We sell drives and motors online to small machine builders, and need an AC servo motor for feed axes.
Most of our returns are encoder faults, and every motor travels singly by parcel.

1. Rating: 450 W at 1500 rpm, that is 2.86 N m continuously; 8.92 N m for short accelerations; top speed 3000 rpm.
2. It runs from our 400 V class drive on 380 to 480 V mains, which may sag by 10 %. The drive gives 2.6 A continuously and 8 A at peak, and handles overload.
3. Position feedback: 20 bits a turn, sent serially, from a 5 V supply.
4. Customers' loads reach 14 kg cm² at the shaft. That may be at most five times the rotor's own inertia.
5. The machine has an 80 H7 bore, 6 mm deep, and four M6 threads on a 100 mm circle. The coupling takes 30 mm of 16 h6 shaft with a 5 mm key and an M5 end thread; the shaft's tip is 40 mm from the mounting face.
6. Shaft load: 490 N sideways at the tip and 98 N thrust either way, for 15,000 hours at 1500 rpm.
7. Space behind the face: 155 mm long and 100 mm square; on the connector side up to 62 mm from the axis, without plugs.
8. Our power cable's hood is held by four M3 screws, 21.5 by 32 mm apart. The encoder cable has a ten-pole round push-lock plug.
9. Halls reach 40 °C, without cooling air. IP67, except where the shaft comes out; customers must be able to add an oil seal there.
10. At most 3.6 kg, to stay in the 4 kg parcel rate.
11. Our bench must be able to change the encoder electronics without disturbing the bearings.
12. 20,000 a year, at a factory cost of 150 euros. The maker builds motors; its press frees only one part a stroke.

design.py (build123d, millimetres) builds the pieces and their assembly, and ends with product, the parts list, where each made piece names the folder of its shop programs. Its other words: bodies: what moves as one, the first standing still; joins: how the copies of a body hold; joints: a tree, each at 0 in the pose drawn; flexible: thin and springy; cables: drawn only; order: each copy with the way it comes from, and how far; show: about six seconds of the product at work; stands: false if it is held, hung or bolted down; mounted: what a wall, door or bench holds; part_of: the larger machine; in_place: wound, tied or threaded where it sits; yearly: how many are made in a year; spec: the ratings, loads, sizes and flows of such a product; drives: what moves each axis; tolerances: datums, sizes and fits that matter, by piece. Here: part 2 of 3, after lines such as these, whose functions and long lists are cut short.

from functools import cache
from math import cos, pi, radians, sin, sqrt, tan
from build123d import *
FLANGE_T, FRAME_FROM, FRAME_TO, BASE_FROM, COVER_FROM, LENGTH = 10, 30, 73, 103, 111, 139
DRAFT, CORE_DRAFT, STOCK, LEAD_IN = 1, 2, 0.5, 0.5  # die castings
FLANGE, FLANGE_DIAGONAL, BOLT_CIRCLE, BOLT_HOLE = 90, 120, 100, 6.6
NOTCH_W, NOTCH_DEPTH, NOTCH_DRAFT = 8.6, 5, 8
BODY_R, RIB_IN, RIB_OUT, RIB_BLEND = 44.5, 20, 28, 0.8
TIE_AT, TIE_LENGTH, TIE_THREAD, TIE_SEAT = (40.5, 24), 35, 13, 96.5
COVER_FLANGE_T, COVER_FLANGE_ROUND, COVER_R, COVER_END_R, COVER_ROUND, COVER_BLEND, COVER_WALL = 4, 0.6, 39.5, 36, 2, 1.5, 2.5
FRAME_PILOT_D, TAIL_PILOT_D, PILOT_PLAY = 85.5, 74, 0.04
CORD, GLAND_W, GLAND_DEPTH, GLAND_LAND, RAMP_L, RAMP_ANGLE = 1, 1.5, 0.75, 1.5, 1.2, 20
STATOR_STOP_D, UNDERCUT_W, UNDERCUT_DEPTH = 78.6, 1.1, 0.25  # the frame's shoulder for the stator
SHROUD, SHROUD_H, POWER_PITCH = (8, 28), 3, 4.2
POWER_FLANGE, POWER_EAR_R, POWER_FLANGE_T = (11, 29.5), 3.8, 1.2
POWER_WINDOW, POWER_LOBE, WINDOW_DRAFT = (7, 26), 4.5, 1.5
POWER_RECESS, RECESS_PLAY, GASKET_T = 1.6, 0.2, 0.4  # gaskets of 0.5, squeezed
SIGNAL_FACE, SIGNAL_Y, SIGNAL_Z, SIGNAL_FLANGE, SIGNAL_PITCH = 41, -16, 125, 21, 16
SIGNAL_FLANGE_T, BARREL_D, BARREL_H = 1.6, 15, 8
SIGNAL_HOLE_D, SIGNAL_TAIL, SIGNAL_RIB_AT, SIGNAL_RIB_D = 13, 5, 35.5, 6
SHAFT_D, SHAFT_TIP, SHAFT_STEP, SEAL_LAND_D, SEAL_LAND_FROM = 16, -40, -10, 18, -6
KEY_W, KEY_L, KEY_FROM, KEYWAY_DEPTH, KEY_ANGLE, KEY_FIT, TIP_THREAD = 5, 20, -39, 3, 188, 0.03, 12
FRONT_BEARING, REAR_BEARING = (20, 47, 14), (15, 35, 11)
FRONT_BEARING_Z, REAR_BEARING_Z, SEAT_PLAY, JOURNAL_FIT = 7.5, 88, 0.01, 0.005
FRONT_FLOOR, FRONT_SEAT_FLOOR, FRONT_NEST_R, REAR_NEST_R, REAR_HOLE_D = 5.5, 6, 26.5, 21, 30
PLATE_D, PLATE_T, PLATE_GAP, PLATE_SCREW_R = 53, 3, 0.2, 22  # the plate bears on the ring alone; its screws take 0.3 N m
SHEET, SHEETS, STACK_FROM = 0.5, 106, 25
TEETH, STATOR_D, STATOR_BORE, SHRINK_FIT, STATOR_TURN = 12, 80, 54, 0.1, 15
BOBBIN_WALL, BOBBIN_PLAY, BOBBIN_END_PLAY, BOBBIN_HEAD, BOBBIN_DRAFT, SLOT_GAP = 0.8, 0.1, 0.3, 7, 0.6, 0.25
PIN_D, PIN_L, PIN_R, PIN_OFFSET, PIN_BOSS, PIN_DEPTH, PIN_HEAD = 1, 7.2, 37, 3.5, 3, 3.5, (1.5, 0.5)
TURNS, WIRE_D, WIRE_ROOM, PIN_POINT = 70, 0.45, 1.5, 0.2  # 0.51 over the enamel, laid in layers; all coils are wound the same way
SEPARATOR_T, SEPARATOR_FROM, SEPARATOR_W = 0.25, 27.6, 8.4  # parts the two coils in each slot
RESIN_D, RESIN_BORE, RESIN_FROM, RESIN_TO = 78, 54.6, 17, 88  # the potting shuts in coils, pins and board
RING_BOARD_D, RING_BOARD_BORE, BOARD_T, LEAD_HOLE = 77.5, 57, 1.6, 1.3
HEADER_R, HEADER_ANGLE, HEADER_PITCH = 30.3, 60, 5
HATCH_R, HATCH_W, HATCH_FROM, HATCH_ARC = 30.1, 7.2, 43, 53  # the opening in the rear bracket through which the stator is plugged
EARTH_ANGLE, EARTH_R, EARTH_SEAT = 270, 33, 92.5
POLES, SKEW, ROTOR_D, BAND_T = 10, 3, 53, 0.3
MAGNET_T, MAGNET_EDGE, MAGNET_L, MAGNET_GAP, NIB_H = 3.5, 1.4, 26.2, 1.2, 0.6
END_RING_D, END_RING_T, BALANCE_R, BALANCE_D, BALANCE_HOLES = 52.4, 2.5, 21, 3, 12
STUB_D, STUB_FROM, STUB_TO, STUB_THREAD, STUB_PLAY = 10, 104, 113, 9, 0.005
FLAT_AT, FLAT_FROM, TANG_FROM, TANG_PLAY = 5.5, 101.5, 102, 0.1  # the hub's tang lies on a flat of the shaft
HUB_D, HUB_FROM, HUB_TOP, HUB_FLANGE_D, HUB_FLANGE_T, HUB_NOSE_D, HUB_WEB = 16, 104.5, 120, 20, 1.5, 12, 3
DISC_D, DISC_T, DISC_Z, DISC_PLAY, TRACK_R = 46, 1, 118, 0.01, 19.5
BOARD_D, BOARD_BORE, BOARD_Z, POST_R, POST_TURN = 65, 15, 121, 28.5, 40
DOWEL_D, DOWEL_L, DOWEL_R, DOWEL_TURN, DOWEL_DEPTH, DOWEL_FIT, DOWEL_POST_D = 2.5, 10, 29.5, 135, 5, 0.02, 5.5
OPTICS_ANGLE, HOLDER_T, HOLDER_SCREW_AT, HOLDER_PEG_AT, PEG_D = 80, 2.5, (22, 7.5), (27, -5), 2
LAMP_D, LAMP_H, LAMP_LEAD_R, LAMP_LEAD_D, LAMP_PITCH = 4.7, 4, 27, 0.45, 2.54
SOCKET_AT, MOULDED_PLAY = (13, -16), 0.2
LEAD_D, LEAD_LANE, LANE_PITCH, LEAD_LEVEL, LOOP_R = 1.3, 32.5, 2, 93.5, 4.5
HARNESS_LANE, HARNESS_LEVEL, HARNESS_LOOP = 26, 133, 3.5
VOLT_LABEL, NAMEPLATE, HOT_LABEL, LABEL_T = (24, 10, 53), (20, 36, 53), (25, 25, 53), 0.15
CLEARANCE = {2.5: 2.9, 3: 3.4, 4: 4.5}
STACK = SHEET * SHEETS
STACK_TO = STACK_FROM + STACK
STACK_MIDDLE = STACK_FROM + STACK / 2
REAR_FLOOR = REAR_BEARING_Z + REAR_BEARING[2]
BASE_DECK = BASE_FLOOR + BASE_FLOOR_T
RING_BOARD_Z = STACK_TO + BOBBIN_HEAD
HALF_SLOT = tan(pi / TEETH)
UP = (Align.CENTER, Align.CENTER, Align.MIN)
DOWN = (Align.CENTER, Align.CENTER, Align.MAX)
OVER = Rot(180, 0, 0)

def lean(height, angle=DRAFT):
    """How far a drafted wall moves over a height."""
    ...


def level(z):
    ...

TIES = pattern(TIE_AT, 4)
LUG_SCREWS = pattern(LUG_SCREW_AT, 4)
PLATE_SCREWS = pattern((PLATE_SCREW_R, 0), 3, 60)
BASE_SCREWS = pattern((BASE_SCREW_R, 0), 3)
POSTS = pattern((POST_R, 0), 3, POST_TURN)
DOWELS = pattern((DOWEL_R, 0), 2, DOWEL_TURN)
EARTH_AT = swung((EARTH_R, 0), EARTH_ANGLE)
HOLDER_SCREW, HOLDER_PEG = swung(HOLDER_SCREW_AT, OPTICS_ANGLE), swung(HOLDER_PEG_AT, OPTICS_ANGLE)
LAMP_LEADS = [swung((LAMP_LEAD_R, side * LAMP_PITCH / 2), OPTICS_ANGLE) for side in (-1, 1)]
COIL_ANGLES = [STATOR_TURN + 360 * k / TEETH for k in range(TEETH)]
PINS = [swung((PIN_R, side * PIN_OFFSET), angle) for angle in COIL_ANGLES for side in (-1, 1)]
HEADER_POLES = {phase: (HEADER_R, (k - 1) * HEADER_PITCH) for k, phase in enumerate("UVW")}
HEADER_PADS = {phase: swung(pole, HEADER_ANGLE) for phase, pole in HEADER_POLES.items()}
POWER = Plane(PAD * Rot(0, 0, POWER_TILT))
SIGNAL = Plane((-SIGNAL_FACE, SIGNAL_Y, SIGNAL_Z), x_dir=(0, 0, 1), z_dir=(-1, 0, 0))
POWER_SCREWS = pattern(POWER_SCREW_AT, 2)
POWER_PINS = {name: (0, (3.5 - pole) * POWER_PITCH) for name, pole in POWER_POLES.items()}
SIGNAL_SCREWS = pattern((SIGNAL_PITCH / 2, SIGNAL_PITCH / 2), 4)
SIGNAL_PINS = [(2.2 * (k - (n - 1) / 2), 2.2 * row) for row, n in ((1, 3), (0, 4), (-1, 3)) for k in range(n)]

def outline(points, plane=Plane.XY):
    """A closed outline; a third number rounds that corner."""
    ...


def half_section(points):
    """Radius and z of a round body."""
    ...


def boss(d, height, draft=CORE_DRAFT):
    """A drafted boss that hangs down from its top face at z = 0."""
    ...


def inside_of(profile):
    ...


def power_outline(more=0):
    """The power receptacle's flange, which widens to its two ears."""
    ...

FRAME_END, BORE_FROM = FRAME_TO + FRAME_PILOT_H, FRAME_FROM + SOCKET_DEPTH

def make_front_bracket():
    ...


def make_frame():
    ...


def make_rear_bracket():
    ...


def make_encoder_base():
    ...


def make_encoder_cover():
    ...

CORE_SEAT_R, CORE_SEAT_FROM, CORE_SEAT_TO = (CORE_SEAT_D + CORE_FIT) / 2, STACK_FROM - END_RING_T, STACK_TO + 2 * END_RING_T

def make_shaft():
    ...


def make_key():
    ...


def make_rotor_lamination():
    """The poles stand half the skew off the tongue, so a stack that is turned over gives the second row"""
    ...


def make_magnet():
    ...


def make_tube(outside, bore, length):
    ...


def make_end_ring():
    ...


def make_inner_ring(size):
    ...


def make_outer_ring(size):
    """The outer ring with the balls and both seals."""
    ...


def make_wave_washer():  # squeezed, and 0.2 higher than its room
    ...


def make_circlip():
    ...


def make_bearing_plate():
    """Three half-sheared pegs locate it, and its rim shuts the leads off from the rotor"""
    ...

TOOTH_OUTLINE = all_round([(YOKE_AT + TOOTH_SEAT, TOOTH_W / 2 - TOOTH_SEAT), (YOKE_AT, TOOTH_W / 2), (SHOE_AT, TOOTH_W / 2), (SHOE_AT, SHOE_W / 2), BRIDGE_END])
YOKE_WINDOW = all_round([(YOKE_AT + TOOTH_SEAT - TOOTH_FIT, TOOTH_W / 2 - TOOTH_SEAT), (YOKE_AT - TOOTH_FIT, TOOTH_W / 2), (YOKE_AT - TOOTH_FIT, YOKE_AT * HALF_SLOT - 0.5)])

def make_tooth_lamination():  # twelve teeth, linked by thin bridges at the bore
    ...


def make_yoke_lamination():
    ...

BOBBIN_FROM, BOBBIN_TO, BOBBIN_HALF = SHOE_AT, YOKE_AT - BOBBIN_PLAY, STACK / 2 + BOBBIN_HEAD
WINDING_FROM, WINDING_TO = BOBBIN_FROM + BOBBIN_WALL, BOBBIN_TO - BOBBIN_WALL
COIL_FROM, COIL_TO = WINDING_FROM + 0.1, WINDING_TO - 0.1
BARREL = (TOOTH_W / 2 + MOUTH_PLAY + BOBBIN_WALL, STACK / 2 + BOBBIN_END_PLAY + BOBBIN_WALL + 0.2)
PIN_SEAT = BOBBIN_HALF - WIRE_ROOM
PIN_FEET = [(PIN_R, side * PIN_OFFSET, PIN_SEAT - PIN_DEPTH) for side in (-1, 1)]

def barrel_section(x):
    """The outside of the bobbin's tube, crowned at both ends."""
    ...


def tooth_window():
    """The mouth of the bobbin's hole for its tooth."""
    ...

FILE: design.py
@cache
def make_bobbin():  # moulded round its two pins
    with BuildPart() as part:
        for back, way in ((BOBBIN_FROM, 1), (BOBBIN_TO, -1)):
            half = min(back, back + way * BOBBIN_WALL) * HALF_SLOT - SLOT_GAP
            face = back + way * BOBBIN_WALL
            extrude(outline([(back, -half), (back, half), (face, half), (face + way * lean(half, BOBBIN_DRAFT), 0), (face, -half)]), BOBBIN_HALF, both=True)
        extrude(barrel_section(BOBBIN_FROM), BOBBIN_TO - BOBBIN_FROM)
        extrude(tooth_window(), BOBBIN_FROM - BOBBIN_TO, taper=BOBBIN_DRAFT, mode=Mode.SUBTRACT)
        with BuildSketch(Plane.YZ.offset(BOBBIN_TO)):
            with Locations(*[(side * PIN_OFFSET, PIN_SEAT) for side in (-1, 1)]):
                Rectangle(PIN_BOSS, PIN_DEPTH + 1, align=(Align.CENTER, Align.MAX))
        extrude(amount=PIN_R + PIN_BOSS / 2 - BOBBIN_TO, taper=DRAFT)
        with Locations(*[(PIN_R, side * PIN_OFFSET, PIN_SEAT) for side in (-1, 1)]):
            Box(2 * PIN_BOSS, 2 * WIRE_ROOM, WIRE_ROOM, align=UP, mode=Mode.SUBTRACT)
        with Locations(*PIN_FEET):
            add(make_terminal_pin(), mode=Mode.SUBTRACT)
    return part.part


def winding_room(start, end):
    """What the turns fill between two places on the tooth, with the barrel inside them."""
    with BuildPart() as part:
        for x in (start, end):
            build = x * HALF_SLOT - SLOT_GAP - BARREL[0]
            with BuildSketch(Plane.YZ.offset(x)):
                RectangleRounded(2 * (BARREL[0] + build), 2 * (BARREL[1] + build), build + 1)
        loft(ruled=True)
    return part.part


def coil_ends():
    """Both ends of the wire rise from the coil's head, pass their notches and are wrapped round their pins."""
    with BuildPart() as part:
        with BuildSketch(level(PIN_SEAT + 0.1)):
            with Locations(*[(PIN_R, side * PIN_OFFSET) for side in (-1, 1)]):
                Rectangle(PIN_R - COIL_TO + 1, WIRE_D, align=(Align.MAX, Align.CENTER))
                Circle(PIN_D / 2 + WIRE_D)
                Circle(PIN_D / 2 + 0.02, mode=Mode.SUBTRACT)
        extrude(amount=WIRE_D)
        with Locations(*[(COIL_TO - 1, side * PIN_OFFSET, PIN_SEAT + 0.1) for side in (-1, 1)]):
            Box(WIRE_D, WIRE_D, WIRE_ROOM, align=(Align.MIN, Align.CENTER, Align.MAX))
    return part.part


@cache
def make_coil():
    with BuildPart() as part:
        add(winding_room(COIL_FROM, COIL_TO))
        extrude(barrel_section(COIL_FROM), COIL_TO - COIL_FROM, mode=Mode.SUBTRACT)
        add(coil_ends())
    return part.part


def make_terminal_pin():  # its head anchors it in the bobbin
    with BuildPart() as part:
        Cylinder(PIN_D / 2, PIN_L, align=UP)
        chamfer(part.edges().group_by(Axis.Z)[-1], PIN_POINT)
        Cylinder(PIN_HEAD[0] / 2, PIN_HEAD[1], align=UP)
    return part.part


def make_separator():
    with BuildPart() as part:
        Box(2 * BOBBIN_HALF, SEPARATOR_W, SEPARATOR_T, align=UP)
    return part.part


SEPARATOR_SEATS = [Rot(0, 0, angle + 180 / TEETH) * Pos(SEPARATOR_FROM + SEPARATOR_W / 2, -SEPARATOR_T / 2, STACK_MIDDLE) * Rot(-90, 0, 90) for angle in COIL_ANGLES]


def make_connection_board():
    with BuildPart() as part:
        Cylinder(RING_BOARD_D / 2, BOARD_T, align=UP)
        Hole(RING_BOARD_BORE / 2)
        with Locations(*PINS, *HEADER_PADS.values()):
            Hole(LEAD_HOLE / 2)
    return part.part


# The stator's header and its plug: x is radial, and z = 0 the face of the board
HEADER, STATOR_PLUG, STATOR_PLUG_SEAT, PLUG_KEY = (5.2, 15, 9), (3.8, 13.4, 15), 2.5, 1.2
LATCH_W, LATCH_T, LATCH_Z, LATCH_ROOT, BARB = 3, 0.8, 6, 12, 0.5
HEADER_PIN_D, HEADER_PIN_H, PLUG_CONTACT_D, CRIMP_SUNK = 1, 8, 2, 2  # all power contacts are crimped, and end inside their insulator
HEADER_PINS = [(0, y) for _, y in HEADER_POLES.values()]
HEADER_SEAT = Rot(0, 0, HEADER_ANGLE) * Pos(HEADER_R, 0, RING_BOARD_Z + BOARD_T)


def plug_section(play=0):
    """One cut corner keys the plug."""
    x, y = STATOR_PLUG[0] / 2 + play, STATOR_PLUG[1] / 2 + play
    return outline([(-x, -y), (x, -y), (x, y - PLUG_KEY), (x - PLUG_KEY, y), (-x, y)], level(STATOR_PLUG_SEAT))


def latch_profile(points):
    """Distance from the header's end wall, and z."""
    return outline([(-HEADER[1] / 2 - y, z) for y, z in points], Plane.YZ)


def make_stator_header():
    with BuildPart() as part:
        Box(*HEADER, align=UP)
        extrude(plug_section(0.1), HEADER[2], mode=Mode.SUBTRACT)
        extrude(latch_profile([(0, LATCH_Z), (BARB + 0.1, LATCH_Z), (0, LATCH_Z + 1.5)]), LATCH_W / 2, both=True)
        with Locations(*HEADER_PINS):
            Hole(HEADER_PIN_D / 2)
    return part.part


def make_stator_plug():
    inner, outer = BARB + 0.2, BARB + 0.2 + LATCH_T
    with BuildPart() as part:
        extrude(plug_section(), STATOR_PLUG[2] - STATOR_PLUG_SEAT)
        extrude(latch_profile([(-1, LATCH_ROOT), (inner, LATCH_ROOT), (inner, LATCH_Z), (0.1, LATCH_Z), (inner, LATCH_Z - 1.5), (outer, LATCH_Z - 1.5),
                               (outer, STATOR_PLUG[2]), (inner, STATOR_PLUG[2]), (inner, LATCH_ROOT + 1), (-1, LATCH_ROOT + 1)]), LATCH_W / 2, both=True)
        with Locations(*HEADER_PINS):
            Hole(PLUG_CONTACT_D / 2)
    return part.part


def make_plug_contact():
    mouth, crimp = STATOR_PLUG_SEAT + 1, STATOR_PLUG[2] - CRIMP_SUNK
    with BuildPart() as part:
        revolve(half_section([(HEADER_PIN_D / 2, mouth), (PLUG_CONTACT_D / 2, mouth), (PLUG_CONTACT_D / 2, crimp), (0, crimp),
                              (0, HEADER_PIN_H + 0.5), (HEADER_PIN_D / 2, HEADER_PIN_H + 0.5)]), Axis.Z)
    return part.part


def make_potting():
    """Resin, cast under vacuum, fills the slots and covers both heads of the winding"""
    with BuildPart() as wound:  # the films between wire, bobbin and tooth are left out
        add([make_bobbin(), coil_ends(), winding_room(WINDING_FROM, WINDING_TO)])
        extrude(tooth_window(), BOBBIN_FROM - BOBBIN_TO)
        with Locations(*PIN_FEET):
            add(make_terminal_pin())
    with BuildPart() as part:
        for start, end in ((RESIN_FROM, STACK_FROM), (STACK_TO, RESIN_TO)):
            with Locations((0, 0, start)):
                add(make_tube(RESIN_D, RESIN_BORE, end - start))
        with BuildSketch(level(STACK_FROM)):
            add(outline(YOKE_WINDOW), rotation=STATOR_TURN)
            add(outline(TOOTH_OUTLINE), rotation=STATOR_TURN, mode=Mode.SUBTRACT)
        extrude(amount=STACK)
        with Locations(*[Pos(0, 0, STACK_MIDDLE) * Rot(0, 0, angle) for angle in COIL_ANGLES]):
            add(wound.part, mode=Mode.SUBTRACT)
        with Locations(*SEPARATOR_SEATS):
            add(make_separator(), mode=Mode.SUBTRACT)
        with Locations((0, 0, RING_BOARD_Z)):
            add(make_tube(RING_BOARD_D, RING_BOARD_BORE, BOARD_T), mode=Mode.SUBTRACT)
        with Locations(HEADER_SEAT):
            Box(*HEADER, align=UP, mode=Mode.SUBTRACT)
    return part.part


# Encoder

HUB_SEAT = STUB_TO + HUB_WEB
HUB_FRONT = [(HUB_D / 2 - 0.3, TANG_FROM), (HUB_D / 2, TANG_FROM + 0.3), (HUB_D / 2, DISC_Z - HUB_FLANGE_T), (HUB_FLANGE_D / 2, DISC_Z - HUB_FLANGE_T), (HUB_FLANGE_D / 2, DISC_Z)]
HUB_REAR = [(HUB_NOSE_D / 2 - 0.3, HUB_TOP), (HUB_NOSE_D / 2, HUB_TOP - 0.3), (HUB_NOSE_D / 2, DISC_Z), (HUB_FLANGE_D / 2, DISC_Z)]
HUB_BORE = [(STUB_D / 2 + LEAD_IN, TANG_FROM), (STUB_D / 2 + LEAD_IN, HUB_FROM), (STUB_D / 2, HUB_FROM + LEAD_IN), (STUB_D / 2, STUB_TO)]
HUB_COUNTERBORE_D = 8


def make_encoder_hub():
    with BuildPart() as part:
        revolve(inside_of(HUB_FRONT + HUB_REAR[-2::-1]), Axis.Z)
        revolve(inside_of(HUB_BORE), Axis.Z, mode=Mode.SUBTRACT)
        with Locations((FLAT_AT + TANG_PLAY, 0, HUB_FROM)):
            Box(HUB_D, 2 * HUB_D, HUB_FROM - TANG_FROM, align=(Align.MAX, Align.CENTER, Align.MAX), mode=Mode.SUBTRACT)
        with Locations((0, 0, HUB_TOP)):
            CounterBoreHole(CLEARANCE[4] / 2, HUB_COUNTERBORE_D / 2, HUB_TOP - HUB_SEAT)
    return part.part


# The optics lie along +x, on the deck of the base
LAMP_FOOT, LEAD_WAY_W, TOWER_H = 1.5, 4, BOARD_Z - BASE_DECK - 1


def make_optics_holder():
    lamp_r = (LAMP_D + MOULDED_PLAY) / 2
    with BuildPart() as part:
        extrude(outline([(TRACK_R - 4.5, -4.5, 3), (LAMP_LEAD_R - 3, -7.5, 3), (LAMP_LEAD_R + 3, -7.5, 2), (LAMP_LEAD_R + 3, 4.5, 2),
                         (HOLDER_SCREW_AT[0] + 2.5, HOLDER_SCREW_AT[1] + 3.7, 3), (TRACK_R - 1.5, HOLDER_SCREW_AT[1] + 3.7, 3), (TRACK_R - 4.5, 3, 3)]), HOLDER_T, taper=DRAFT)
        with Locations((TRACK_R, 0, LAMP_FOOT + LAMP_H)):
            add(boss(LAMP_D + 3, LAMP_FOOT + LAMP_H - HOLDER_T))
        with BuildSketch(level(HOLDER_T)):
            with Locations((LAMP_LEAD_R, 0)):
                SlotOverall(LAMP_PITCH + 4, 4, rotation=90)
        extrude(amount=TOWER_H - HOLDER_T, taper=DRAFT)
        with Locations(Pos(*HOLDER_PEG_AT, 0)):
            Cylinder(PEG_D / 2, 2, align=DOWN)
        with BuildSketch():
            with Locations(((TRACK_R + LAMP_LEAD_R) / 2, 0)):
                RectangleRounded(LAMP_LEAD_R - TRACK_R + 2, LEAD_WAY_W, 0.5)
            with Locations((TRACK_R, 0)):
                Circle(lamp_r + 0.5)
        extrude(amount=LAMP_FOOT, mode=Mode.SUBTRACT)
        with BuildSketch(level(LAMP_FOOT)):
            with Locations((TRACK_R, 0)):
                Circle(lamp_r + lean(LAMP_H))
            with Locations(*[(LAMP_LEAD_R, side * LAMP_PITCH / 2) for side in (-1, 1)]):
                Circle(0.7)
        extrude(amount=TOWER_H, taper=DRAFT, mode=Mode.SUBTRACT)
        with Locations(HOLDER_SCREW_AT):
            Hole(CLEARANCE[3] / 2, 2 * HOLDER_T)
    return part.part


def make_lamp():  # lens can with its leads formed up to the board
    with BuildPart() as part:
        with Locations((TRACK_R, 0, 0)):
            Cylinder(LAMP_D / 2 + 0.35, LAMP_FOOT, align=UP)
            Cylinder(LAMP_D / 2, LAMP_FOOT + LAMP_H + 1, align=UP)
        fillet(part.edges().group_by(Axis.Z)[-1], 1.2)
        for side in (-1, 1):
            with BuildLine(Plane.XZ.offset(side * LAMP_PITCH / 2)):
                FilletPolyline((TRACK_R, LAMP_FOOT / 2), (LAMP_LEAD_R, LAMP_FOOT / 2), (LAMP_LEAD_R, BOARD_Z + BOARD_T + 1 - BASE_DECK), radius=0.6)
            with BuildSketch(Plane.YZ.offset(TRACK_R)):
                with Locations((-side * LAMP_PITCH / 2, LAMP_FOOT / 2)):
                    Circle(LAMP_LEAD_D / 2)
            sweep()
    return part.part


BOARD_SCREW_HOLE, LAMP_HOLE, DOWEL_HOLE, DOWEL_SLOT_L = 3.4, 1.4, 2.55, 3.2
LAMP_SOCKET_L, FUNNEL_D, FUNNEL_H = 3.5, 1.8, 0.5


def make_lamp_socket():  # its funnel takes one lead of the lamp from below
    r, lead = LAMP_HOLE / 2 - 0.02, LAMP_LEAD_D / 2
    with BuildPart() as part:
        revolve(half_section([(FUNNEL_D / 2, -FUNNEL_H), (FUNNEL_D / 2 + 0.1, -FUNNEL_H), (FUNNEL_D / 2 + 0.1, 0), (r, 0), (r, LAMP_SOCKET_L),
                              (lead, LAMP_SOCKET_L), (lead, FUNNEL_H)]), Axis.Z)
    return part.part


def make_encoder_board():
    with BuildPart() as part:
        Cylinder(BOARD_D / 2, BOARD_T, align=UP)
        Hole(BOARD_BORE / 2)
        with Locations(*POSTS):
            Hole(BOARD_SCREW_HOLE / 2)
        with Locations(*LAMP_LEADS):
            Hole(LAMP_HOLE / 2)
        with BuildSketch():
            with Locations(DOWELS[0]):
                Circle(DOWEL_HOLE / 2)
            with Locations(DOWELS[1]):
                SlotOverall(DOWEL_SLOT_L, DOWEL_HOLE, rotation=DOWEL_TURN)
        extrude(amount=BOARD_T, mode=Mode.SUBTRACT)
    return part.part


# The room kept for the harness connector, five poles at 1.27, top entry
SOCKET, PLUG, PLUG_SEAT, HARNESS_PITCH = (13, 6, 6), (10.5, 4, 7), 2, 1.27


def make_harness_socket():
    with BuildPart() as part:
        Box(*SOCKET, align=UP)
        with Locations((0, 0, PLUG_SEAT)):
            add(make_harness_plug(), mode=Mode.SUBTRACT)
    return part.part


def make_harness_plug():
    with BuildPart() as part:
        Box(*PLUG, align=UP)
        with Locations((0, PLUG[1] / 2, 0)):
            Box(2, 1, PLUG[2], align=UP)
    return part.part


# Receptacles, each standing on its gasket at z = 0

POWER_PIN_D, SIGNAL_PIN_D = 1.5, 0.8
POWER_TAIL, CUP_L = 6, 2

def make_power_receptacle():
    top = POWER_FLANGE_T + SHROUD_H
    with BuildPart() as part:
        extrude(power_outline(), POWER_FLANGE_T)
        with BuildSketch():
            RectangleRounded(*SHROUD, 2)
        extrude(amount=top)
        with BuildSketch():
            RectangleRounded(POWER_WINDOW[0] - 1, POWER_WINDOW[1] - 1, 2)
        extrude(amount=-POWER_TAIL)
        with BuildSketch(level(0.4)):
            RectangleRounded(SHROUD[0] - 1.8, SHROUD[1] - 1.8, 1.1)
        extrude(amount=top, mode=Mode.SUBTRACT)
        with BuildSketch(Plane.YZ.offset(SHROUD[0] / 2)):  # guide lip
            with Locations((-2, top)):
                Ellipse(9, 2)
        extrude(amount=-0.9)
        with Locations(*POWER_SCREWS):
            Hole(CLEARANCE[3] / 2)
        with Locations(*POWER_PINS.values()):
            Hole(POWER_PIN_D / 2)
    return part.part


def make_contact(d, below, above):
    with BuildPart() as part:
        with Locations((0, 0, -below)):
            Cylinder(d / 2, below + above, align=UP)
        fillet(part.edges().group_by(Axis.Z)[-1], 0.4 * d)
    return part.part


def make_power_gasket():
    with BuildPart() as part:
        extrude(power_outline(), GASKET_T)
        with BuildSketch():
            RectangleRounded(*POWER_WINDOW, 2)
            with Locations(*POWER_SCREWS):
                Circle(CLEARANCE[3] / 2)
        extrude(amount=GASKET_T, mode=Mode.SUBTRACT)
    return part.part


def make_signal_plate(thickness, bore):
    with BuildPart() as part:
        with BuildSketch():
            RectangleRounded(SIGNAL_FLANGE, SIGNAL_FLANGE, 1.5)
            Circle(bore / 2, mode=Mode.SUBTRACT)
            with Locations(*SIGNAL_SCREWS):
                Circle(CLEARANCE[2.5] / 2, mode=Mode.SUBTRACT)
        extrude(amount=thickness)
    return part.part


def make_encoder_receptacle():
    top, insert_r = SIGNAL_FLANGE_T + BARREL_H, SIGNAL_HOLE_D / 2 - 0.6
    with BuildPart() as cams:  # the plug's push-lock rides up these ramps
        with BuildSketch(Plane.YZ):
            with Locations((0, top - 1)):
                SlotCenterToCenter(4, 5.5, rotation=55)
        extrude(amount=BARREL_D)
        Cylinder(BARREL_D / 2 - 0.8, 4 * top, mode=Mode.SUBTRACT)
    with BuildPart() as part:
        add(make_signal_plate(SIGNAL_FLANGE_T, insert_r))
        revolve(half_section([(0, -SIGNAL_TAIL), (insert_r, -SIGNAL_TAIL), (insert_r, 0), (BARREL_D / 2, 0), (BARREL_D / 2, top, 0.3),
                              (insert_r, top), (insert_r, SIGNAL_FLANGE_T), (0, SIGNAL_FLANGE_T)]), Axis.Z)
        with PolarLocations(0, 3, 10):
            add(cams.part, mode=Mode.SUBTRACT)
        with Locations((0, -insert_r, SIGNAL_FLANGE_T)):  # key
            Box(1.4, 1.6, BARREL_H - 1, align=UP)
        with Locations(*SIGNAL_PINS):
            Hole(SIGNAL_PIN_D / 2)
    return part.part


LUG_T, LUG_L = 0.6, 11


def make_earth_lug():
    with BuildPart() as part:
        with BuildSketch():
            Circle(2.8)
            Rectangle(LUG_L - 4, 2.6, align=(Align.MIN, Align.CENTER))
            Circle(1.6, mode=Mode.SUBTRACT)
        extrude(amount=LUG_T)
        with BuildSketch(Plane.YZ.offset(LUG_L)):
            with Locations((0, 1.3)):
                Circle(1.3)
                Circle(0.8, mode=Mode.SUBTRACT)
        extrude(amount=-5)
    return part.part


def make_label(size, radius):
    """A film that lies on the frame's round, about +x."""
    with BuildPart() as part:
        with BuildSketch(Plane.YZ):
            RectangleRounded(size[1], size[0], radius)
        extrude(amount=FLANGE)
        Cylinder(BODY_R + LABEL_T, FLANGE, mode=Mode.INTERSECT)
        Cylinder(BODY_R, FLANGE, mode=Mode.SUBTRACT)
    return part.part


# Standard fasteners and seals

def shank(d, length):
    tip = 0.12 * d
    return [(0, -length), (d / 2 - tip, -length), (d / 2, tip - length), (d / 2, 0)]


def make_cap_screw(d, length):
    head, key = {3: (5.5, 2.5), 4: (7, 3)}[d]
    with BuildPart() as part:
        revolve(half_section([*shank(d, length), (head / 2, 0), (head / 2, d, 0.1 * d), (0, d)]), Axis.Z)
        with BuildSketch(level(d)):
            RegularPolygon(key / 2, 6, major_radius=False)
        extrude(amount=-0.55 * d, mode=Mode.SUBTRACT)
    return part.part


def make_pan_screw(d, length):
    head, height = {2.5: (5, 2.1), 3: (5.6, 2.4)}[d]
    with BuildPart() as part:
        revolve(half_section([*shank(d, length), (head / 2, 0), (head / 2, height, 0.55 * height), (0, height)]), Axis.Z)
        with BuildSketch(level(height)):
            Rectangle(d, 0.22 * d)
            Rectangle(0.22 * d, d)
        extrude(amount=-0.6 * height, mode=Mode.SUBTRACT)
    return part.part


def make_dowel():
    with BuildPart() as part:
        Cylinder(DOWEL_D / 2, DOWEL_L, align=UP)
        chamfer(part.edges().filter_by(GeomType.CIRCLE), 0.2)
    return part.part


def make_o_ring(pilot_d):
    with BuildPart() as part:
        Torus(pilot_d / 2 - GLAND_DEPTH / 2, CORD / 2)
    return part.part


WASHER, SPRING_WASHER = (7, 3.2, 0.5), (6.2, 3.1, 0.8)


def make_spring_washer():  # pressed flat
    with BuildPart() as part:
        add(make_tube(*SPRING_WASHER))
        Box(SPRING_WASHER[0], 0.3, SPRING_WASHER[2], align=(Align.MIN, Align.CENTER, Align.MIN), mode=Mode.SUBTRACT)
    return part.part


AXIS_HEIGHT = FLANGE / 2 + lean(FLANGE_T)
MOTOR = Location(Plane((0, 0, AXIS_HEIGHT), x_dir=(0, 1, 0), z_dir=(1, 0, 0)))
GLAND = GLAND_LAND + GLAND_W / 2
POWER_SEAT = MOTOR * Location(POWER) * Pos(0, 0, GASKET_T - POWER_RECESS)
SIGNAL_SEAT = MOTOR * Location(SIGNAL) * Pos(0, 0, GASKET_T)
EAR_SEATS = [POWER_SEAT * Pos(x, y, POWER_FLANGE_T) for x, y in POWER_SCREWS]
HOLDER_SEAT = MOTOR * Pos(*HOLDER_SCREW, BASE_DECK + HOLDER_T)
LUG_SEAT = MOTOR * Pos(*EARTH_AT, EARTH_SEAT) * Rot(0, 0, EARTH_ANGLE - 100) * OVER
ROWS = [(STACK_MIDDLE + side * STACK / 4, KEY_ANGLE + side * SKEW / 2) for side in (-1, 1)]  # middle and angle of each row of magnets


def at(z, angle=0, x=0, y=0):
    """A place in the motor: along the shaft, turned about it, or off it."""
    return MOTOR * Pos(x, y, z) * Rot(0, 0, angle)


def on_pattern(points, z):
    return [at(z, 0, x, y) for x, y in points]


if __name__ == "__main__":
    tooth, yoke, rotor_sheet = make_tooth_lamination(), make_yoke_lamination(), make_rotor_lamination()
    bobbin, coil, pin, magnet, end_ring = make_bobbin(), make_coil(), make_terminal_pin(), make_magnet(), make_end_ring()
    tie_screw, long_screw, base_screw = make_cap_screw(4, TIE_LENGTH), make_cap_screw(3, 18), make_cap_screw(3, 14)
    pan_screw, power_screw, signal_screw = make_pan_screw(3, 6), make_pan_screw(3, 8), make_pan_screw(2.5, 6)
    frame_ring, tail_ring, washer, spring_washer = make_o_ring(FRAME_PILOT_D), make_o_ring(TAIL_PILOT_D), make_tube(*WASHER), make_spring_washer()
    power_pin = make_contact(POWER_PIN_D, POWER_TAIL - CRIMP_SUNK, POWER_FLANGE_T + SHROUD_H - 0.4)
    signal_pin = make_contact(SIGNAL_PIN_D, SIGNAL_TAIL + CUP_L, SIGNAL_FLANGE_T + BARREL_H / 2)
    layers = [STACK_FROM + k * SHEET for k in range(SHEETS)]
    separator, dowel, lamp_socket = make_separator(), make_dowel(), make_lamp_socket()
    header_pin, plug_contact = make_contact(HEADER_PIN_D, BOARD_T, HEADER_PIN_H), make_plug_contact()
    assembly = Compound(children=[
        MOTOR * make_front_bracket(),  # Front bracket-1
        MOTOR * make_frame(),  # Frame-1
        MOTOR * make_rear_bracket(),  # Rear bracket-1
        MOTOR * make_encoder_base(),  # Encoder base-1
        MOTOR * make_encoder_cover(),  # Encoder cover-1
        *[at(z) * frame_ring for z in (FRAME_FROM + GLAND, FRAME_TO + GLAND)],  # Frame O-ring
        *[at(z + GLAND) * tail_ring for z in (BASE_FROM, COVER_FROM)],  # Encoder O-ring
        *[place * OVER * tie_screw for place in on_pattern(TIES, NOTCH_DEPTH)],  # Tie screw
        *[place * tie_screw for place in on_pattern(TIES, TIE_SEAT)],  # Tie screw
        *[place * long_screw for place in on_pattern(LUG_SCREWS, COVER_FROM + COVER_FLANGE_T)],  # Cover screw
        *[at(z, STATOR_TURN) * tooth for z in layers],  # Stator tooth lamination
        *[at(z, STATOR_TURN) * yoke for z in layers],  # Stator yoke lamination
        *[at(STACK_MIDDLE, angle) * bobbin for angle in COIL_ANGLES],  # Bobbin
        *[at(STACK_MIDDLE, angle) * coil for angle in COIL_ANGLES],  # Stator coil
        *[place * pin for place in on_pattern(PINS, STACK_MIDDLE + PIN_SEAT - PIN_DEPTH)],  # Terminal pin
        *[MOTOR * seat * separator for seat in SEPARATOR_SEATS],  # Phase separator
        at(RING_BOARD_Z) * make_connection_board(),  # Connection board-1
        MOTOR * HEADER_SEAT * make_stator_header(),  # Stator header-1
        *[MOTOR * HEADER_SEAT * Pos(x, y) * header_pin for x, y in HEADER_PINS],  # Header contact
        MOTOR * HEADER_SEAT * make_stator_plug(),  # Stator plug-1
        *[MOTOR * HEADER_SEAT * Pos(x, y) * plug_contact for x, y in HEADER_PINS],  # Plug contact
        MOTOR * make_potting(),  # Potting resin-1
        at(0, KEY_ANGLE) * make_shaft(),  # Shaft-1
        at(KEY_FROM, KEY_ANGLE) * Pos(SHAFT_D / 2 - KEYWAY_DEPTH, 0, 0) * make_key(),  # Key-1
        *[(at(z, KEY_ANGLE) if z < STACK_MIDDLE else at(z + SHEET, KEY_ANGLE) * OVER) * rotor_sheet for z in layers],  # Rotor lamination
        *[at(z - MAGNET_L / 2, angle + 360 * k / POLES) * magnet for z, angle in ROWS for k in range(POLES)],  # Rotor magnet
        *[at(z) * end_ring for z in (CORE_SEAT_FROM, STACK_TO, STACK_TO + END_RING_T)],  # End ring
        at(STACK_FROM) * make_tube(ROTOR_D, ROTOR_D - 2 * BAND_T, STACK),  # Rotor band-1
        at(FRONT_BEARING_Z) * make_inner_ring(FRONT_BEARING),  # Front bearing inner ring-1
        at(FRONT_BEARING_Z) * make_outer_ring(FRONT_BEARING),  # Front bearing outer ring-1
        at(REAR_BEARING_Z) * make_inner_ring(REAR_BEARING),  # Rear bearing inner ring-1
        at(REAR_BEARING_Z) * make_outer_ring(REAR_BEARING),  # Rear bearing outer ring-1
        at(FRONT_SEAT_FLOOR - 0.1) * make_wave_washer(),  # Wave washer-1
        at(REAR_FLOOR) * make_circlip(),  # Circlip-1
        at(REAR_BEARING_Z - PLATE_T) * make_bearing_plate(),  # Bearing plate-1
        *[place * long_screw for place in on_pattern(PLATE_SCREWS, BASE_FROM)],  # Plate screw, thread lock
        LUG_SEAT * make_earth_lug(),  # Earth lug-1
        LUG_SEAT * Pos(0, 0, LUG_T + SPRING_WASHER[2]) * pan_screw,  # Earth screw-1
        *[place * base_screw for place in on_pattern(BASE_SCREWS, BASE_DECK)],  # Base screw, thread lock
        at(BASE_DECK, OPTICS_ANGLE) * make_optics_holder(),  # Optics holder-1
        at(BASE_DECK, OPTICS_ANGLE) * make_lamp(),  # Encoder lamp-1
        HOLDER_SEAT * Pos(0, 0, WASHER[2] + SPRING_WASHER[2]) * power_screw,  # Holder screw-1
        at(0, KEY_ANGLE) * make_encoder_hub(),  # Encoder hub-1
        at(DISC_Z) * make_tube(DISC_D, HUB_NOSE_D + DISC_PLAY, DISC_T),  # Encoder disc-1
        at(HUB_SEAT) * make_cap_screw(4, 10),  # Hub screw, thread lock-1
        *[place * dowel for place in on_pattern(DOWELS, BOARD_Z - DOWEL_DEPTH)],  # Board dowel
        at(BOARD_Z) * make_encoder_board(),  # Encoder board-1
        *[place * lamp_socket for place in on_pattern(LAMP_LEADS, BOARD_Z)],  # Lamp socket
        *[place * power_screw for place in on_pattern(POSTS, BOARD_Z + BOARD_T)],  # Board screw, thread lock
        at(BOARD_Z + BOARD_T, 90, *SOCKET_AT) * make_harness_socket(),  # Harness socket-1
        at(BOARD_Z + BOARD_T + PLUG_SEAT, 90, *SOCKET_AT) * make_harness_plug(),  # Harness plug-1
        POWER_SEAT * Pos(0, 0, -GASKET_T) * make_power_gasket(),  # Power gasket-1
        POWER_SEAT * make_power_receptacle(),  # Power receptacle-1
        *[POWER_SEAT * Pos(x, y) * power_pin for x, y in POWER_PINS.values()],  # Power contact
        *[seat * washer for seat in (*EAR_SEATS, HOLDER_SEAT)],  # Washer
        *[seat * Pos(0, 0, WASHER[2]) * spring_washer for seat in (*EAR_SEATS, HOLDER_SEAT)],  # Spring washer
        LUG_SEAT * Pos(0, 0, LUG_T) * spring_washer,  # Spring washer-4
        *[seat * Pos(0, 0, WASHER[2] + SPRING_WASHER[2]) * power_screw for seat in EAR_SEATS],  # Power receptacle screw
        SIGNAL_SEAT * Pos(0, 0, -GASKET_T) * make_signal_plate(GASKET_T, SIGNAL_HOLE_D),  # Encoder gasket-1
        SIGNAL_SEAT * make_encoder_receptacle(),  # Encoder receptacle-1
        *[SIGNAL_SEAT * Pos(x, y) * signal_pin for x, y in SIGNAL_PINS],  # Encoder contact
        *[SIGNAL_SEAT * Pos(x, y, SIGNAL_FLANGE_T) * signal_screw for x, y in SIGNAL_SCREWS],  # Encoder receptacle screw, thread lock
        at(VOLT_LABEL[2], 90) * make_label(VOLT_LABEL, VOLT_LABEL[1] / 2 - 0.1),  # Voltage label-1
        at(NAMEPLATE[2], 180) * make_label(NAMEPLATE, 1),  # Nameplate-1
        at(HOT_LABEL[2]) * make_label(HOT_LABEL, 2),  # Hot-surface label-1
    ])


def copies(name, count, first=1):
    return [f"{name}-{k}" for k in range(first, first + count)]


def world(place):
    return [round(v, 2) for v in place.position]


def heading(place, way=(0, 0, 1)):
    return [round(v, 3) for v in (place * Pos(*way)).position - place.position]


def put(names, way, travel):
    return {"put": [names] if isinstance(names, str) else names, "from": way, "travel": travel}


def stacked(names):
    """Steps that lay sheets on each other."""
    return [{"put": names[:1]}, *[put(name, REARWARD, 3) for name in names[1:]]]


def on_lane(z, angle, radius, way=1):
    """A point of a wire that runs round the shaft."""
    place = at(z, angle) * Pos(radius, 0, 0)
    return ["stator", world(place), heading(place, (0, way, 0))]


def to_contact(seat, pin, depth):
    """A point of a wire that heads for the back of a contact."""
    place = seat * Pos(*pin, -depth)
    return ["stator", world(place), heading(place)]


def into_receptacle(name):
    """Over the rim of the potting, through the pad's window, and into the insulator as far as the crimp."""
    rim = POWER_SEAT * Pos(*POWER_PINS[name], -POWER_TAIL - 2 * LOOP_R)
    over = Pos(RESIN_TO + 1.6 * LEAD_D - rim.position.X, 0, 0) * rim
    return [["stator", world(over), heading(over, (-0.35, 0, 1))], *[to_contact(POWER_SEAT, POWER_PINS[name], depth) for depth in (POWER_TAIL, POWER_TAIL - CRIMP_SUNK)]]


def phase_lead(phase, lane, colour):
    """Out of the plug, down through the hatch beside it, and along the floor of the rear bracket to the receptacle."""
    top, down, aside = RING_BOARD_Z + BOARD_T + STATOR_PLUG[2], HATCH_FROM + HATCH_ARC - 2, lane * LANE_PITCH
    bend = 10  # degrees round the shaft that a quarter turn of the lead takes
    rising = [["stator", world(at(z, HEADER_ANGLE) * Pos(*HEADER_POLES[phase], 0)), REARWARD] for z in (top - CRIMP_SUNK, top)]
    crest = [on_lane(top + LOOP_R + 0.5, HEADER_ANGLE + bend * (1 - lane), HATCH_R + 0.8 * aside)]
    if lane >= 0:
        crest.append(on_lane(top + LOOP_R + 0.5, down - bend, HATCH_R + aside))
    falling = ["stator", world(at(top - 0.5, down) * Pos(HATCH_R + aside, 0, 0)), FORWARD]
    floor = [on_lane(LEAD_LEVEL, angle, LEAD_LANE + aside) for angle in (down + 1.6 * bend, 130, 152 - 4 * lane)]
    return {"d": LEAD_D, "finish": f"{colour} rubber", "through": [*rising, *crest, falling, *floor, *into_receptacle(phase)]}


def earth_lead():
    start = LUG_SEAT * Pos(LUG_L, 0, 1.3)
    return {"d": LEAD_D, "finish": "green rubber", "through": [
        ["stator", world(start), heading(start, (1, 0, 0))], on_lane(LEAD_LEVEL - 2, 218, LEAD_LANE + LANE_PITCH, -1), *into_receptacle("earth")]}


def harness_wire(pole, contact, colour):
    """Most of the way round under the cover's roof, so that the cover can be held aside while the plug goes in."""
    aside = (2 - pole) * HARNESS_PITCH
    start = at(BOARD_Z + BOARD_T + PLUG_SEAT + PLUG[2], 90, *SOCKET_AT) * Pos(aside, 0, 0)
    crest = start * Pos(0, -HARNESS_LOOP, HARNESS_LOOP)
    return {"d": 0.8, "finish": f"{colour} rubber", "through": [
        ["stator", world(start), REARWARD], ["stator", world(crest), heading(crest, (0, -1, 0))],
        *[on_lane(HARNESS_LEVEL, a, HARNESS_LANE - aside) for a in range(-10, 171, 45)], to_contact(SIGNAL_SEAT, SIGNAL_PINS[contact], SIGNAL_TAIL + CUP_L)]}


def spigot_fit(joint, size, position=0.04):
    (r, tip), (_, gland) = joint[2:4]
    return {"at": [r, 0, (tip + gland) / 2], "size": size, "position": position, "ra": 1.6}


def socket_fit(bore, size, position=None):
    (r, start), (_, floor) = bore[1:3]
    return {"at": [r, 0, (start + floor) / 2], "size": size, "ra": 1.6, **({"position": position} if position else {})}


def face_band(point, z, band):
    return {"at": [*point, z], "place": band}


def painted(folder, material="aluminium A380"):
    return {"folder": folder, "material": material, "finish": "black paint"}


RIB_LAND = (BODY_R - 5, -RIB_IN - 0.8)
FORWARD, REARWARD, OUTWARD = [-1, 0, 0], [1, 0, 0], [0, -1, 0]
TEETH_SHEETS, YOKE_SHEETS, ROTOR_SHEETS = (copies(f"{name} lamination", SHEETS) for name in ("Stator tooth", "Stator yoke", "Rotor"))
IN_FRAME = [name for k, name in enumerate(YOKE_SHEETS) if BORE_FROM + LEAD_IN <= STACK_FROM + k * SHEET < STACK_TO - UNDERCUT_W - SHEET]
ROTOR_STACKS = ROTOR_SHEETS[:SHEETS // 2], ROTOR_SHEETS[SHEETS // 2:]
MAGNETS = copies("Rotor magnet", 2 * POLES)
POWER_UNIT = "power receptacle, 6 poles, 600 V 10 A, IP67 (JAE JNY series)"
SIGNAL_UNIT = "encoder receptacle, 10 poles, 1 A, IP67 (DDK CM10-R10P)"
FRONT_UNIT, REAR_UNIT = "BEARING 6204-2RS C3", "BEARING 6202-2RS C3"
HEADER_UNIT = "board header, 3 poles at 5 mm, 600 V 7 A, 125 C, keyed"
PLUG_UNIT = "crimp plug, 3 poles at 5 mm, 600 V 7 A, 125 C, keyed and latched"
HARNESS_UNIT = "wire-to-board connector, 5 poles at 1.27 mm, 1 A, 125 C, surface-mounted, keyed and latched"

product = {
    "name": "AC servo motor, 450 W, 400 V",
    "yearly": 20000,
    "pieces": {
        "Front bracket": painted("front_bracket"),
        "Frame": painted("frame", "aluminium 6063-T6"),
        "Rear bracket": painted("rear_bracket"),
        "Encoder base": painted("encoder_base"),
        "Encoder cover": painted("encoder_cover"),
        "Shaft": {"folder": "shaft", "material": "steel C45", "finish": "steel"},
        "Stator tooth lamination": {"folder": "tooth_lamination", "material": "electrical steel M400-50A", "finish": "steel"},
        "Stator yoke lamination": {"folder": "yoke_lamination", "material": "electrical steel M400-50A", "finish": "steel"},
        "Rotor lamination": {"folder": "rotor_lamination", "material": "electrical steel M400-50A", "finish": "steel"},
        "Bobbin": {"folder": "bobbin", "material": "PPS-GF40", "finish": "#d9cfae plastic"},
        "Terminal pin": {"folder": "terminal_pin", "material": "phosphor bronze", "finish": "tin"},
        "Phase separator": {"folder": "separator", "material": "card", "finish": "#efe9d2 plastic"},  # aramid paper
        "Connection board": {"folder": "connection_board", "material": "FR4", "finish": "green plastic"},
        "End ring": {"folder": "end_ring", "material": "sintered stainless steel", "finish": "stainless steel"},
        "Bearing plate": {"folder": "bearing_plate", "material": "mild steel S235", "finish": "zinc steel"},
        "Encoder hub": {"folder": "encoder_hub", "material": "stainless steel 420", "finish": "stainless steel"},
        "Optics holder": {"folder": "optics_holder", "material": "PBT-GF30", "finish": "black plastic"},
        "Encoder board": {"folder": "encoder_board", "material": "FR4", "finish": "green plastic"},
        "Stator coil": {"bought": f"enamelled copper winding wire {WIRE_D} mm, grade 2, class 200, for inverters, {TURNS} turns",
                        "material": "copper", "finish": "copper", "grams": 14},
        "Potting resin": {"bought": "mineral-filled epoxy potting resin, class F", "material": "epoxy resin", "finish": "#cdb88a plastic", "grams": 56},
        "Stator header": {"bought": HEADER_UNIT, "material": "PA6-GF30 V0", "finish": "#e8e2cc plastic", "grams": 0.5},
        "Header contact": {"bought": HEADER_UNIT, "material": "brass C260", "finish": "tin", "grams": 0.06},
        "Stator plug": {"bought": PLUG_UNIT, "material": "PA6", "finish": "white plastic", "grams": 0.6},
        "Plug contact": {"bought": PLUG_UNIT, "material": "phosphor bronze", "finish": "tin", "grams": 0.15},
        "Rotor magnet": {"bought": "sintered NdFeB arc magnet N48SH, nickel plated", "material": "NdFeB", "finish": "nickel", "grams": 7.5},
        "Rotor band": {"bought": "aramid fabric tape, wound wet with epoxy", "material": "fabric", "finish": "#c9a83c fabric", "grams": 3},
        "Key": {"bought": "parallel key DIN 6885 B 5x5x20", "material": "steel C45", "finish": "steel", "grams": 4},
        "Front bearing inner ring": {"bought": FRONT_UNIT, "material": "bearing steel 100Cr6", "finish": "steel", "grams": 27},
        "Front bearing outer ring": {"bought": FRONT_UNIT, "material": "bearing steel 100Cr6", "finish": "steel", "grams": 80},
        "Rear bearing inner ring": {"bought": REAR_UNIT, "material": "bearing steel 100Cr6", "finish": "steel", "grams": 12},
        "Rear bearing outer ring": {"bought": REAR_UNIT, "material": "bearing steel 100Cr6", "finish": "steel", "grams": 33},
        "Wave washer": {"bought": "wave spring washer 39.4 x 46.4 x 0.6, three waves, free height 3.3, 140 N at 1.5", "material": "spring steel", "finish": "blackened steel", "grams": 2.2, "flexible": True},
        "Circlip": {"bought": "circlip DIN 471 15x1", "material": "spring steel", "finish": "blackened steel", "grams": 0.7, "flexible": True},
        "Frame O-ring": {"bought": "ORING 83x1", "material": "rubber NBR"},
        "Encoder O-ring": {"bought": "ORING 72x1", "material": "rubber NBR"},
        "Tie screw": {"bought": "ISO4762 M4x35", "finish": "blackened steel"},
        "Cover screw": {"bought": "ISO4762 M3x18", "finish": "blackened steel"},
        "Plate screw, thread lock": {"bought": "ISO4762 M3x18", "finish": "blackened steel"},
        "Base screw, thread lock": {"bought": "ISO4762 M3x14", "finish": "blackened steel"},
        "Hub screw, thread lock": {"bought": "ISO4762 M4x10", "finish": "blackened steel"},
        "Earth screw": {"bought": "ISO7045 M3x6", "finish": "nickel"},
        "Holder screw": {"bought": "ISO7045 M3x8", "finish": "nickel"},
        "Board screw, thread lock": {"bought": "ISO7045 M3x8", "finish": "nickel"},
        "Power receptacle screw": {"bought": "ISO7045 M3x8", "finish": "nickel"},
        "Encoder receptacle screw, thread lock": {"bought": "ISO7045 M2.5x6", "finish": "nickel"},
        "Board dowel": {"bought": "ISO2338 2.5x10", "finish": "steel"},
        "Washer": {"bought": "ISO7089 M3", "finish": "nickel"},
        "Spring washer": {"bought": "split spring washer DIN 127 B M3", "material": "spring steel", "finish": "nickel", "grams": 0.1},
        "Earth lug": {"bought": "crimp ring terminal M3, 0.5 mm2", "material": "copper", "finish": "tin", "grams": 0.28},
        "Encoder lamp": {"bought": "infrared LED 850 nm 20 mA, 125 C, with collimating lens, formed leads", "finish": "clear", "grams": 0.4},
        "Lamp socket": {"bought": "pin receptacle for 0.45 mm leads, bottom entry, gold plated", "material": "brass C360", "finish": "gold", "grams": 0.04},
        "Encoder disc": {"bought": "chrome-on-glass code disc, 512 lines, bore ground true to the tracks within 0.005", "material": "glass", "finish": "clear", "grams": 4},
        "Harness socket": {"bought": HARNESS_UNIT, "finish": "#e8e2cc plastic", "grams": 0.5},
        "Harness plug": {"bought": HARNESS_UNIT, "finish": "white plastic", "grams": 0.4},
        "Power receptacle": {"bought": POWER_UNIT, "material": "PBT-GF30 V0", "finish": "black plastic", "grams": 3},
        "Power contact": {"bought": POWER_UNIT, "material": "brass C360", "finish": "gold", "grams": 0.12},
        "Encoder receptacle": {"bought": SIGNAL_UNIT, "finish": "#3a3d3f paint", "grams": 9},
        "Encoder contact": {"bought": SIGNAL_UNIT, "material": "brass C360", "finish": "gold", "grams": 0.05},
        "Power gasket": {"bought": "flange gasket for the power receptacle, 0.5 mm", "material": "rubber NBR", "finish": "black rubber", "grams": 0.15},
        "Encoder gasket": {"bought": "flange gasket for the encoder receptacle, 0.5 mm", "material": "rubber NBR", "finish": "black rubber", "grams": 0.2},
        "Voltage label": {"bought": "self-adhesive polyester label 24 x 10", "material": "PET", "finish": "#6cb8ec plastic", "grams": 0.05},
        "Nameplate": {"bought": "self-adhesive polyester label 36 x 20", "material": "PET", "finish": "#e4e4e0 plastic", "grams": 0.15},
        "Hot-surface label": {"bought": "self-adhesive polyester label 25 x 25, hot-surface sign ISO 7010 W017", "material": "PET", "finish": "#f2c200 plastic", "grams": 0.13},
    },
    "bodies": {
        "stator": ["Front bracket-1"],
        "rotor": ["Shaft-1", "Key-1", *ROTOR_SHEETS, *MAGNETS, *copies("End ring", 3), "Rotor band-1", "Front bearing inner ring-1",
                  "Rear bearing inner ring-1", "Circlip-1", "Encoder hub-1", "Encoder disc-1", "Hub screw, thread lock-1"],
    },
    "joins": [
        # the strip comes with a bonding varnish; its sheets are stacked in register as they leave the die, pressed and baked
        *[[a, b, "glue"] for sheets in (TEETH_SHEETS, YOKE_SHEETS, *ROTOR_STACKS) for a, b in zip(sheets, sheets[1:])],
        # two shrink fits: the yoke drops over the teeth at 150 C, both standing on one plate, and the frame at 180 C down to its shoulder
        *[[a, b, "press"] for a, b in zip(TEETH_SHEETS, YOKE_SHEETS)],
        *[[name, "Frame-1", "press"] for name in IN_FRAME],
        *[["Potting resin-1", name, "glue"] for name in (YOKE_SHEETS[0], YOKE_SHEETS[-1], *copies("Bobbin", TEETH), *copies("Phase separator", TEETH))],
        *[[f"Stator coil-{k + 1}", f"Bobbin-{k + 1}", "linked"] for k in range(TEETH)],
        *[[f"Bobbin-{k // 2 + 1}", f"Terminal pin-{k + 1}", "overmould"] for k in range(2 * TEETH)],
        *[[f"Terminal pin-{k + 1}", f"Stator coil-{k // 2 + 1}", "solder"] for k in range(2 * TEETH)],
        *[[name, "Connection board-1", "solder"] for name in copies("Terminal pin", 2 * TEETH)],
        *[[name, "Connection board-1", "solder"] for name in copies("Header contact", 3)],
        ["Stator plug-1", "Stator header-1", "snap"],
        *[[name, "Shaft-1", "press"] for name in (*ROTOR_SHEETS, *copies("End ring", 3), "Key-1", "Front bearing inner ring-1", "Rear bearing inner ring-1")],
        *[[name, ROTOR_SHEETS[SHEETS // 4 + k // POLES * SHEETS // 2], "glue"] for k, name in enumerate(MAGNETS)],
        *[["Rotor band-1", name, "glue"] for name in MAGNETS],
        ["Circlip-1", "Shaft-1", "snap"],
        ["Encoder disc-1", "Encoder hub-1", "glue"],  # on the flange; the nose centres it
        ["Encoder lamp-1", "Optics holder-1", "glue"],
        *[[name, "Encoder base-1", "press"] for name in copies("Board dowel", 2)],
        *[[name, "Encoder board-1", "solder"] for name in copies("Lamp socket", 2)],
        ["Harness socket-1", "Encoder board-1", "solder"],
        ["Voltage label-1", "Frame-1", "glue"],
        ["Nameplate-1", "Frame-1", "glue"],
        ["Hot-surface label-1", "Frame-1", "glue"],
    ],
    "joints": [{"name": "shaft", "type": "hinge", "on": "stator", "moves": "rotor", "at": [0, 0, AXIS_HEIGHT], "axis": FORWARD}],
    # all twelve coils drive all twenty magnets, and the rated torque holds to 1500 rpm; one of each is named
    "drives": [{"joint": "shaft", "by": ["Stator coil-1", "Rotor magnet-1"], "rated": 2.86, "peak": 8.92, "speed": 3000 * 6, "brake": False}],
    # Supply: the drive in the cabinet feeds both rails, and holds their fuses, the overload trip and the stop circuit.
    #   U, V, W: 400 V three-phase, 2.1 A rated, 6.5 A peak; power contacts 1, 2, 3, by 0.5 mm2 leads and the stator plug to the connection board and the coils.
    #   Earth: power contact 6 to the lug in the rear bracket. Places 4 and 5 are blind, as there is no brake.
    #   5 V, 0.15 A: encoder contacts 4 and 9, by the harness to the encoder board, which feeds the lamp and answers on the RS-485 pair, contacts 1 and 2.
    #   Shield: encoder contact 10, by the harness's fifth wire to a plated hole of the encoder board, and by its screw and post to the earthed housing.
    "cables": [
        phase_lead("U", 1, "red"), phase_lead("V", 0, "white"), phase_lead("W", -1, "blue"), earth_lead(),
        harness_wire(0, 3, "red"), harness_wire(1, 8, "black"), harness_wire(2, 0, "blue"), harness_wire(3, 1, "white"), harness_wire(4, 9, "green"),
    ],
    "order": [
        # the pins lie in the mould, and the bobbin is moulded round them
        *[{"group": f"wound bobbin {k + 1}", "steps": [{"put": copies("Terminal pin", 2, 2 * k + 1)}, put(f"Bobbin-{k + 1}", FORWARD, 10),
                                                       {"put": [f"Stator coil-{k + 1}"], "in_place": "wound"}]} for k in range(TEETH)],

        {"group": "yoke", "steps": stacked(YOKE_SHEETS)},
        {"group": "connection board", "steps": [{"put": ["Connection board-1"]}, put(["Stator header-1", *copies("Header contact", 3)], REARWARD, 10)]},
        {"group": "stator", "steps": [*stacked(TEETH_SHEETS),
                                      *[put(f"@wound bobbin {k + 1}", heading(at(0, angle), (1, 0, 0)), 15) for k, angle in enumerate(COIL_ANGLES)],
                                      put("@yoke", FORWARD, 70), put(copies("Phase separator", TEETH), REARWARD, 75), put("@connection board", REARWARD, 10),
                                      {"put": ["Potting resin-1"], "in_place": "poured"}]},
        {"group": "front stack", "steps": stacked(ROTOR_STACKS[0])},
        {"group": "rear stack", "steps": stacked(ROTOR_STACKS[1])},
        {"group": "rotor", "steps": [{"put": ["Shaft-1"]}, *[put(name, REARWARD, 95) for name in ("End ring-1", "@front stack", "@rear stack", "End ring-2", "End ring-3")],
                                     *[put(name, heading(at(0, ROWS[k // POLES][1] + 360 * k / POLES), (1, 0, 0)), 10) for k, name in enumerate(MAGNETS)],
                                     {"put": ["Rotor band-1"], "in_place": "wound"},
                                     put(["Front bearing inner ring-1", "Front bearing outer ring-1"], FORWARD, 65)]},
        # the rear bracket is fitted out while it is open: the receptacle comes with its leads, plug and lug crimped on, and they pass through the pad's window
        {"group": "rear end", "steps": [{"put": ["Rear bracket-1"]}, put(["Rear bearing inner ring-1", "Rear bearing outer ring-1"], FORWARD, 35),
                                        put("Bearing plate-1", FORWARD, 25), put(copies("Plate screw, thread lock", 3), REARWARD, 30),
                                        put("Power gasket-1", OUTWARD, 10), put(["Power receptacle-1", *copies("Power contact", len(POWER_PINS))], OUTWARD, 20),
                                        # all washers are put on their screws beforehand, and go in with them
                                        put(copies("Washer", 2), OUTWARD, 10), put(copies("Spring washer", 2), OUTWARD, 10), put(copies("Power receptacle screw", 2), OUTWARD, 15),
                                        put("Earth lug-1", FORWARD, 30), put("Spring washer-4", FORWARD, 30), put("Earth screw-1", FORWARD, 35),
                                        put("Encoder O-ring-1", REARWARD, 10)]},
        {"group": "front end", "steps": [{"put": ["Front bracket-1"]}, put("Frame O-ring-1", REARWARD, 10), put("Wave washer-1", REARWARD, 35)]},
        {"group": "optics", "steps": [{"put": ["Optics holder-1"]}, put("Encoder lamp-1", FORWARD, 20)]},
        {"group": "encoder base", "steps": [{"put": ["Encoder base-1"]}, put(copies("Board dowel", 2), REARWARD, 15), put("Encoder O-ring-2", REARWARD, 15),
                                            put("@optics", REARWARD, 20), put("Washer-3", REARWARD, 15), put("Spring washer-3", REARWARD, 15), put("Holder screw-1", REARWARD, 20)]},
        {"group": "code wheel", "steps": [{"put": ["Encoder hub-1"]}, put("Encoder disc-1", REARWARD, 10)]},
        # the plug hangs on the cover's harness, and goes into its socket just before the cover closes
        {"group": "encoder board", "steps": [{"put": ["Encoder board-1"]}, put(copies("Lamp socket", 2), FORWARD, 10), put(["Harness socket-1", "Harness plug-1"], REARWARD, 10)]},
        {"group": "cover", "steps": [{"put": ["Encoder cover-1"]}, put("Encoder gasket-1", OUTWARD, 10),
                                     put(["Encoder receptacle-1", *copies("Encoder contact", len(SIGNAL_PINS))], OUTWARD, 20),
                                     put(copies("Encoder receptacle screw, thread lock", 4), OUTWARD, 20)]},
        {"put": ["@stator"]}, put("Frame-1", REARWARD, 70), put("Frame O-ring-2", REARWARD, 25),
        put("@rear end", REARWARD, 30), put(copies("Tie screw", 4, 5), REARWARD, 55),
        put(["Stator plug-1", *copies("Plug contact", 3)], REARWARD, 25),  # it hangs out of the hatch on its leads until now
        # the rotor is guided in between centres, while a sleeve backs the rear bearing's inner ring
        put("@rotor", FORWARD, 105), put("Circlip-1", REARWARD, 20),
        put("@front end", FORWARD, 80), put(copies("Tie screw", 4), FORWARD, 50),
        put("@encoder base", REARWARD, 20), put(copies("Base screw, thread lock", 3), REARWARD, 30),
        put("@code wheel", REARWARD, 30), put("Hub screw, thread lock-1", REARWARD, 20),
        # the dowels guide the board's sockets onto the lamp's leads
        put("@encoder board", REARWARD, 10), put(copies("Board screw, thread lock", 3), REARWARD, 20),
        # on test, direct current locks the rotor and the encoder stores its zero; one turn against a reference encoder gives its table of corrections
        put("@cover", REARWARD, 30), put(copies("Cover screw", 4), REARWARD, 45),
        put("Key-1", heading(at(0, KEY_ANGLE), (1, 0, 0)), 10), put("Voltage label-1", [0, 0, 1], 10), put("Nameplate-1", OUTWARD, 15),
        put("Hot-surface label-1", [0, 1, 0], 10),
    ],
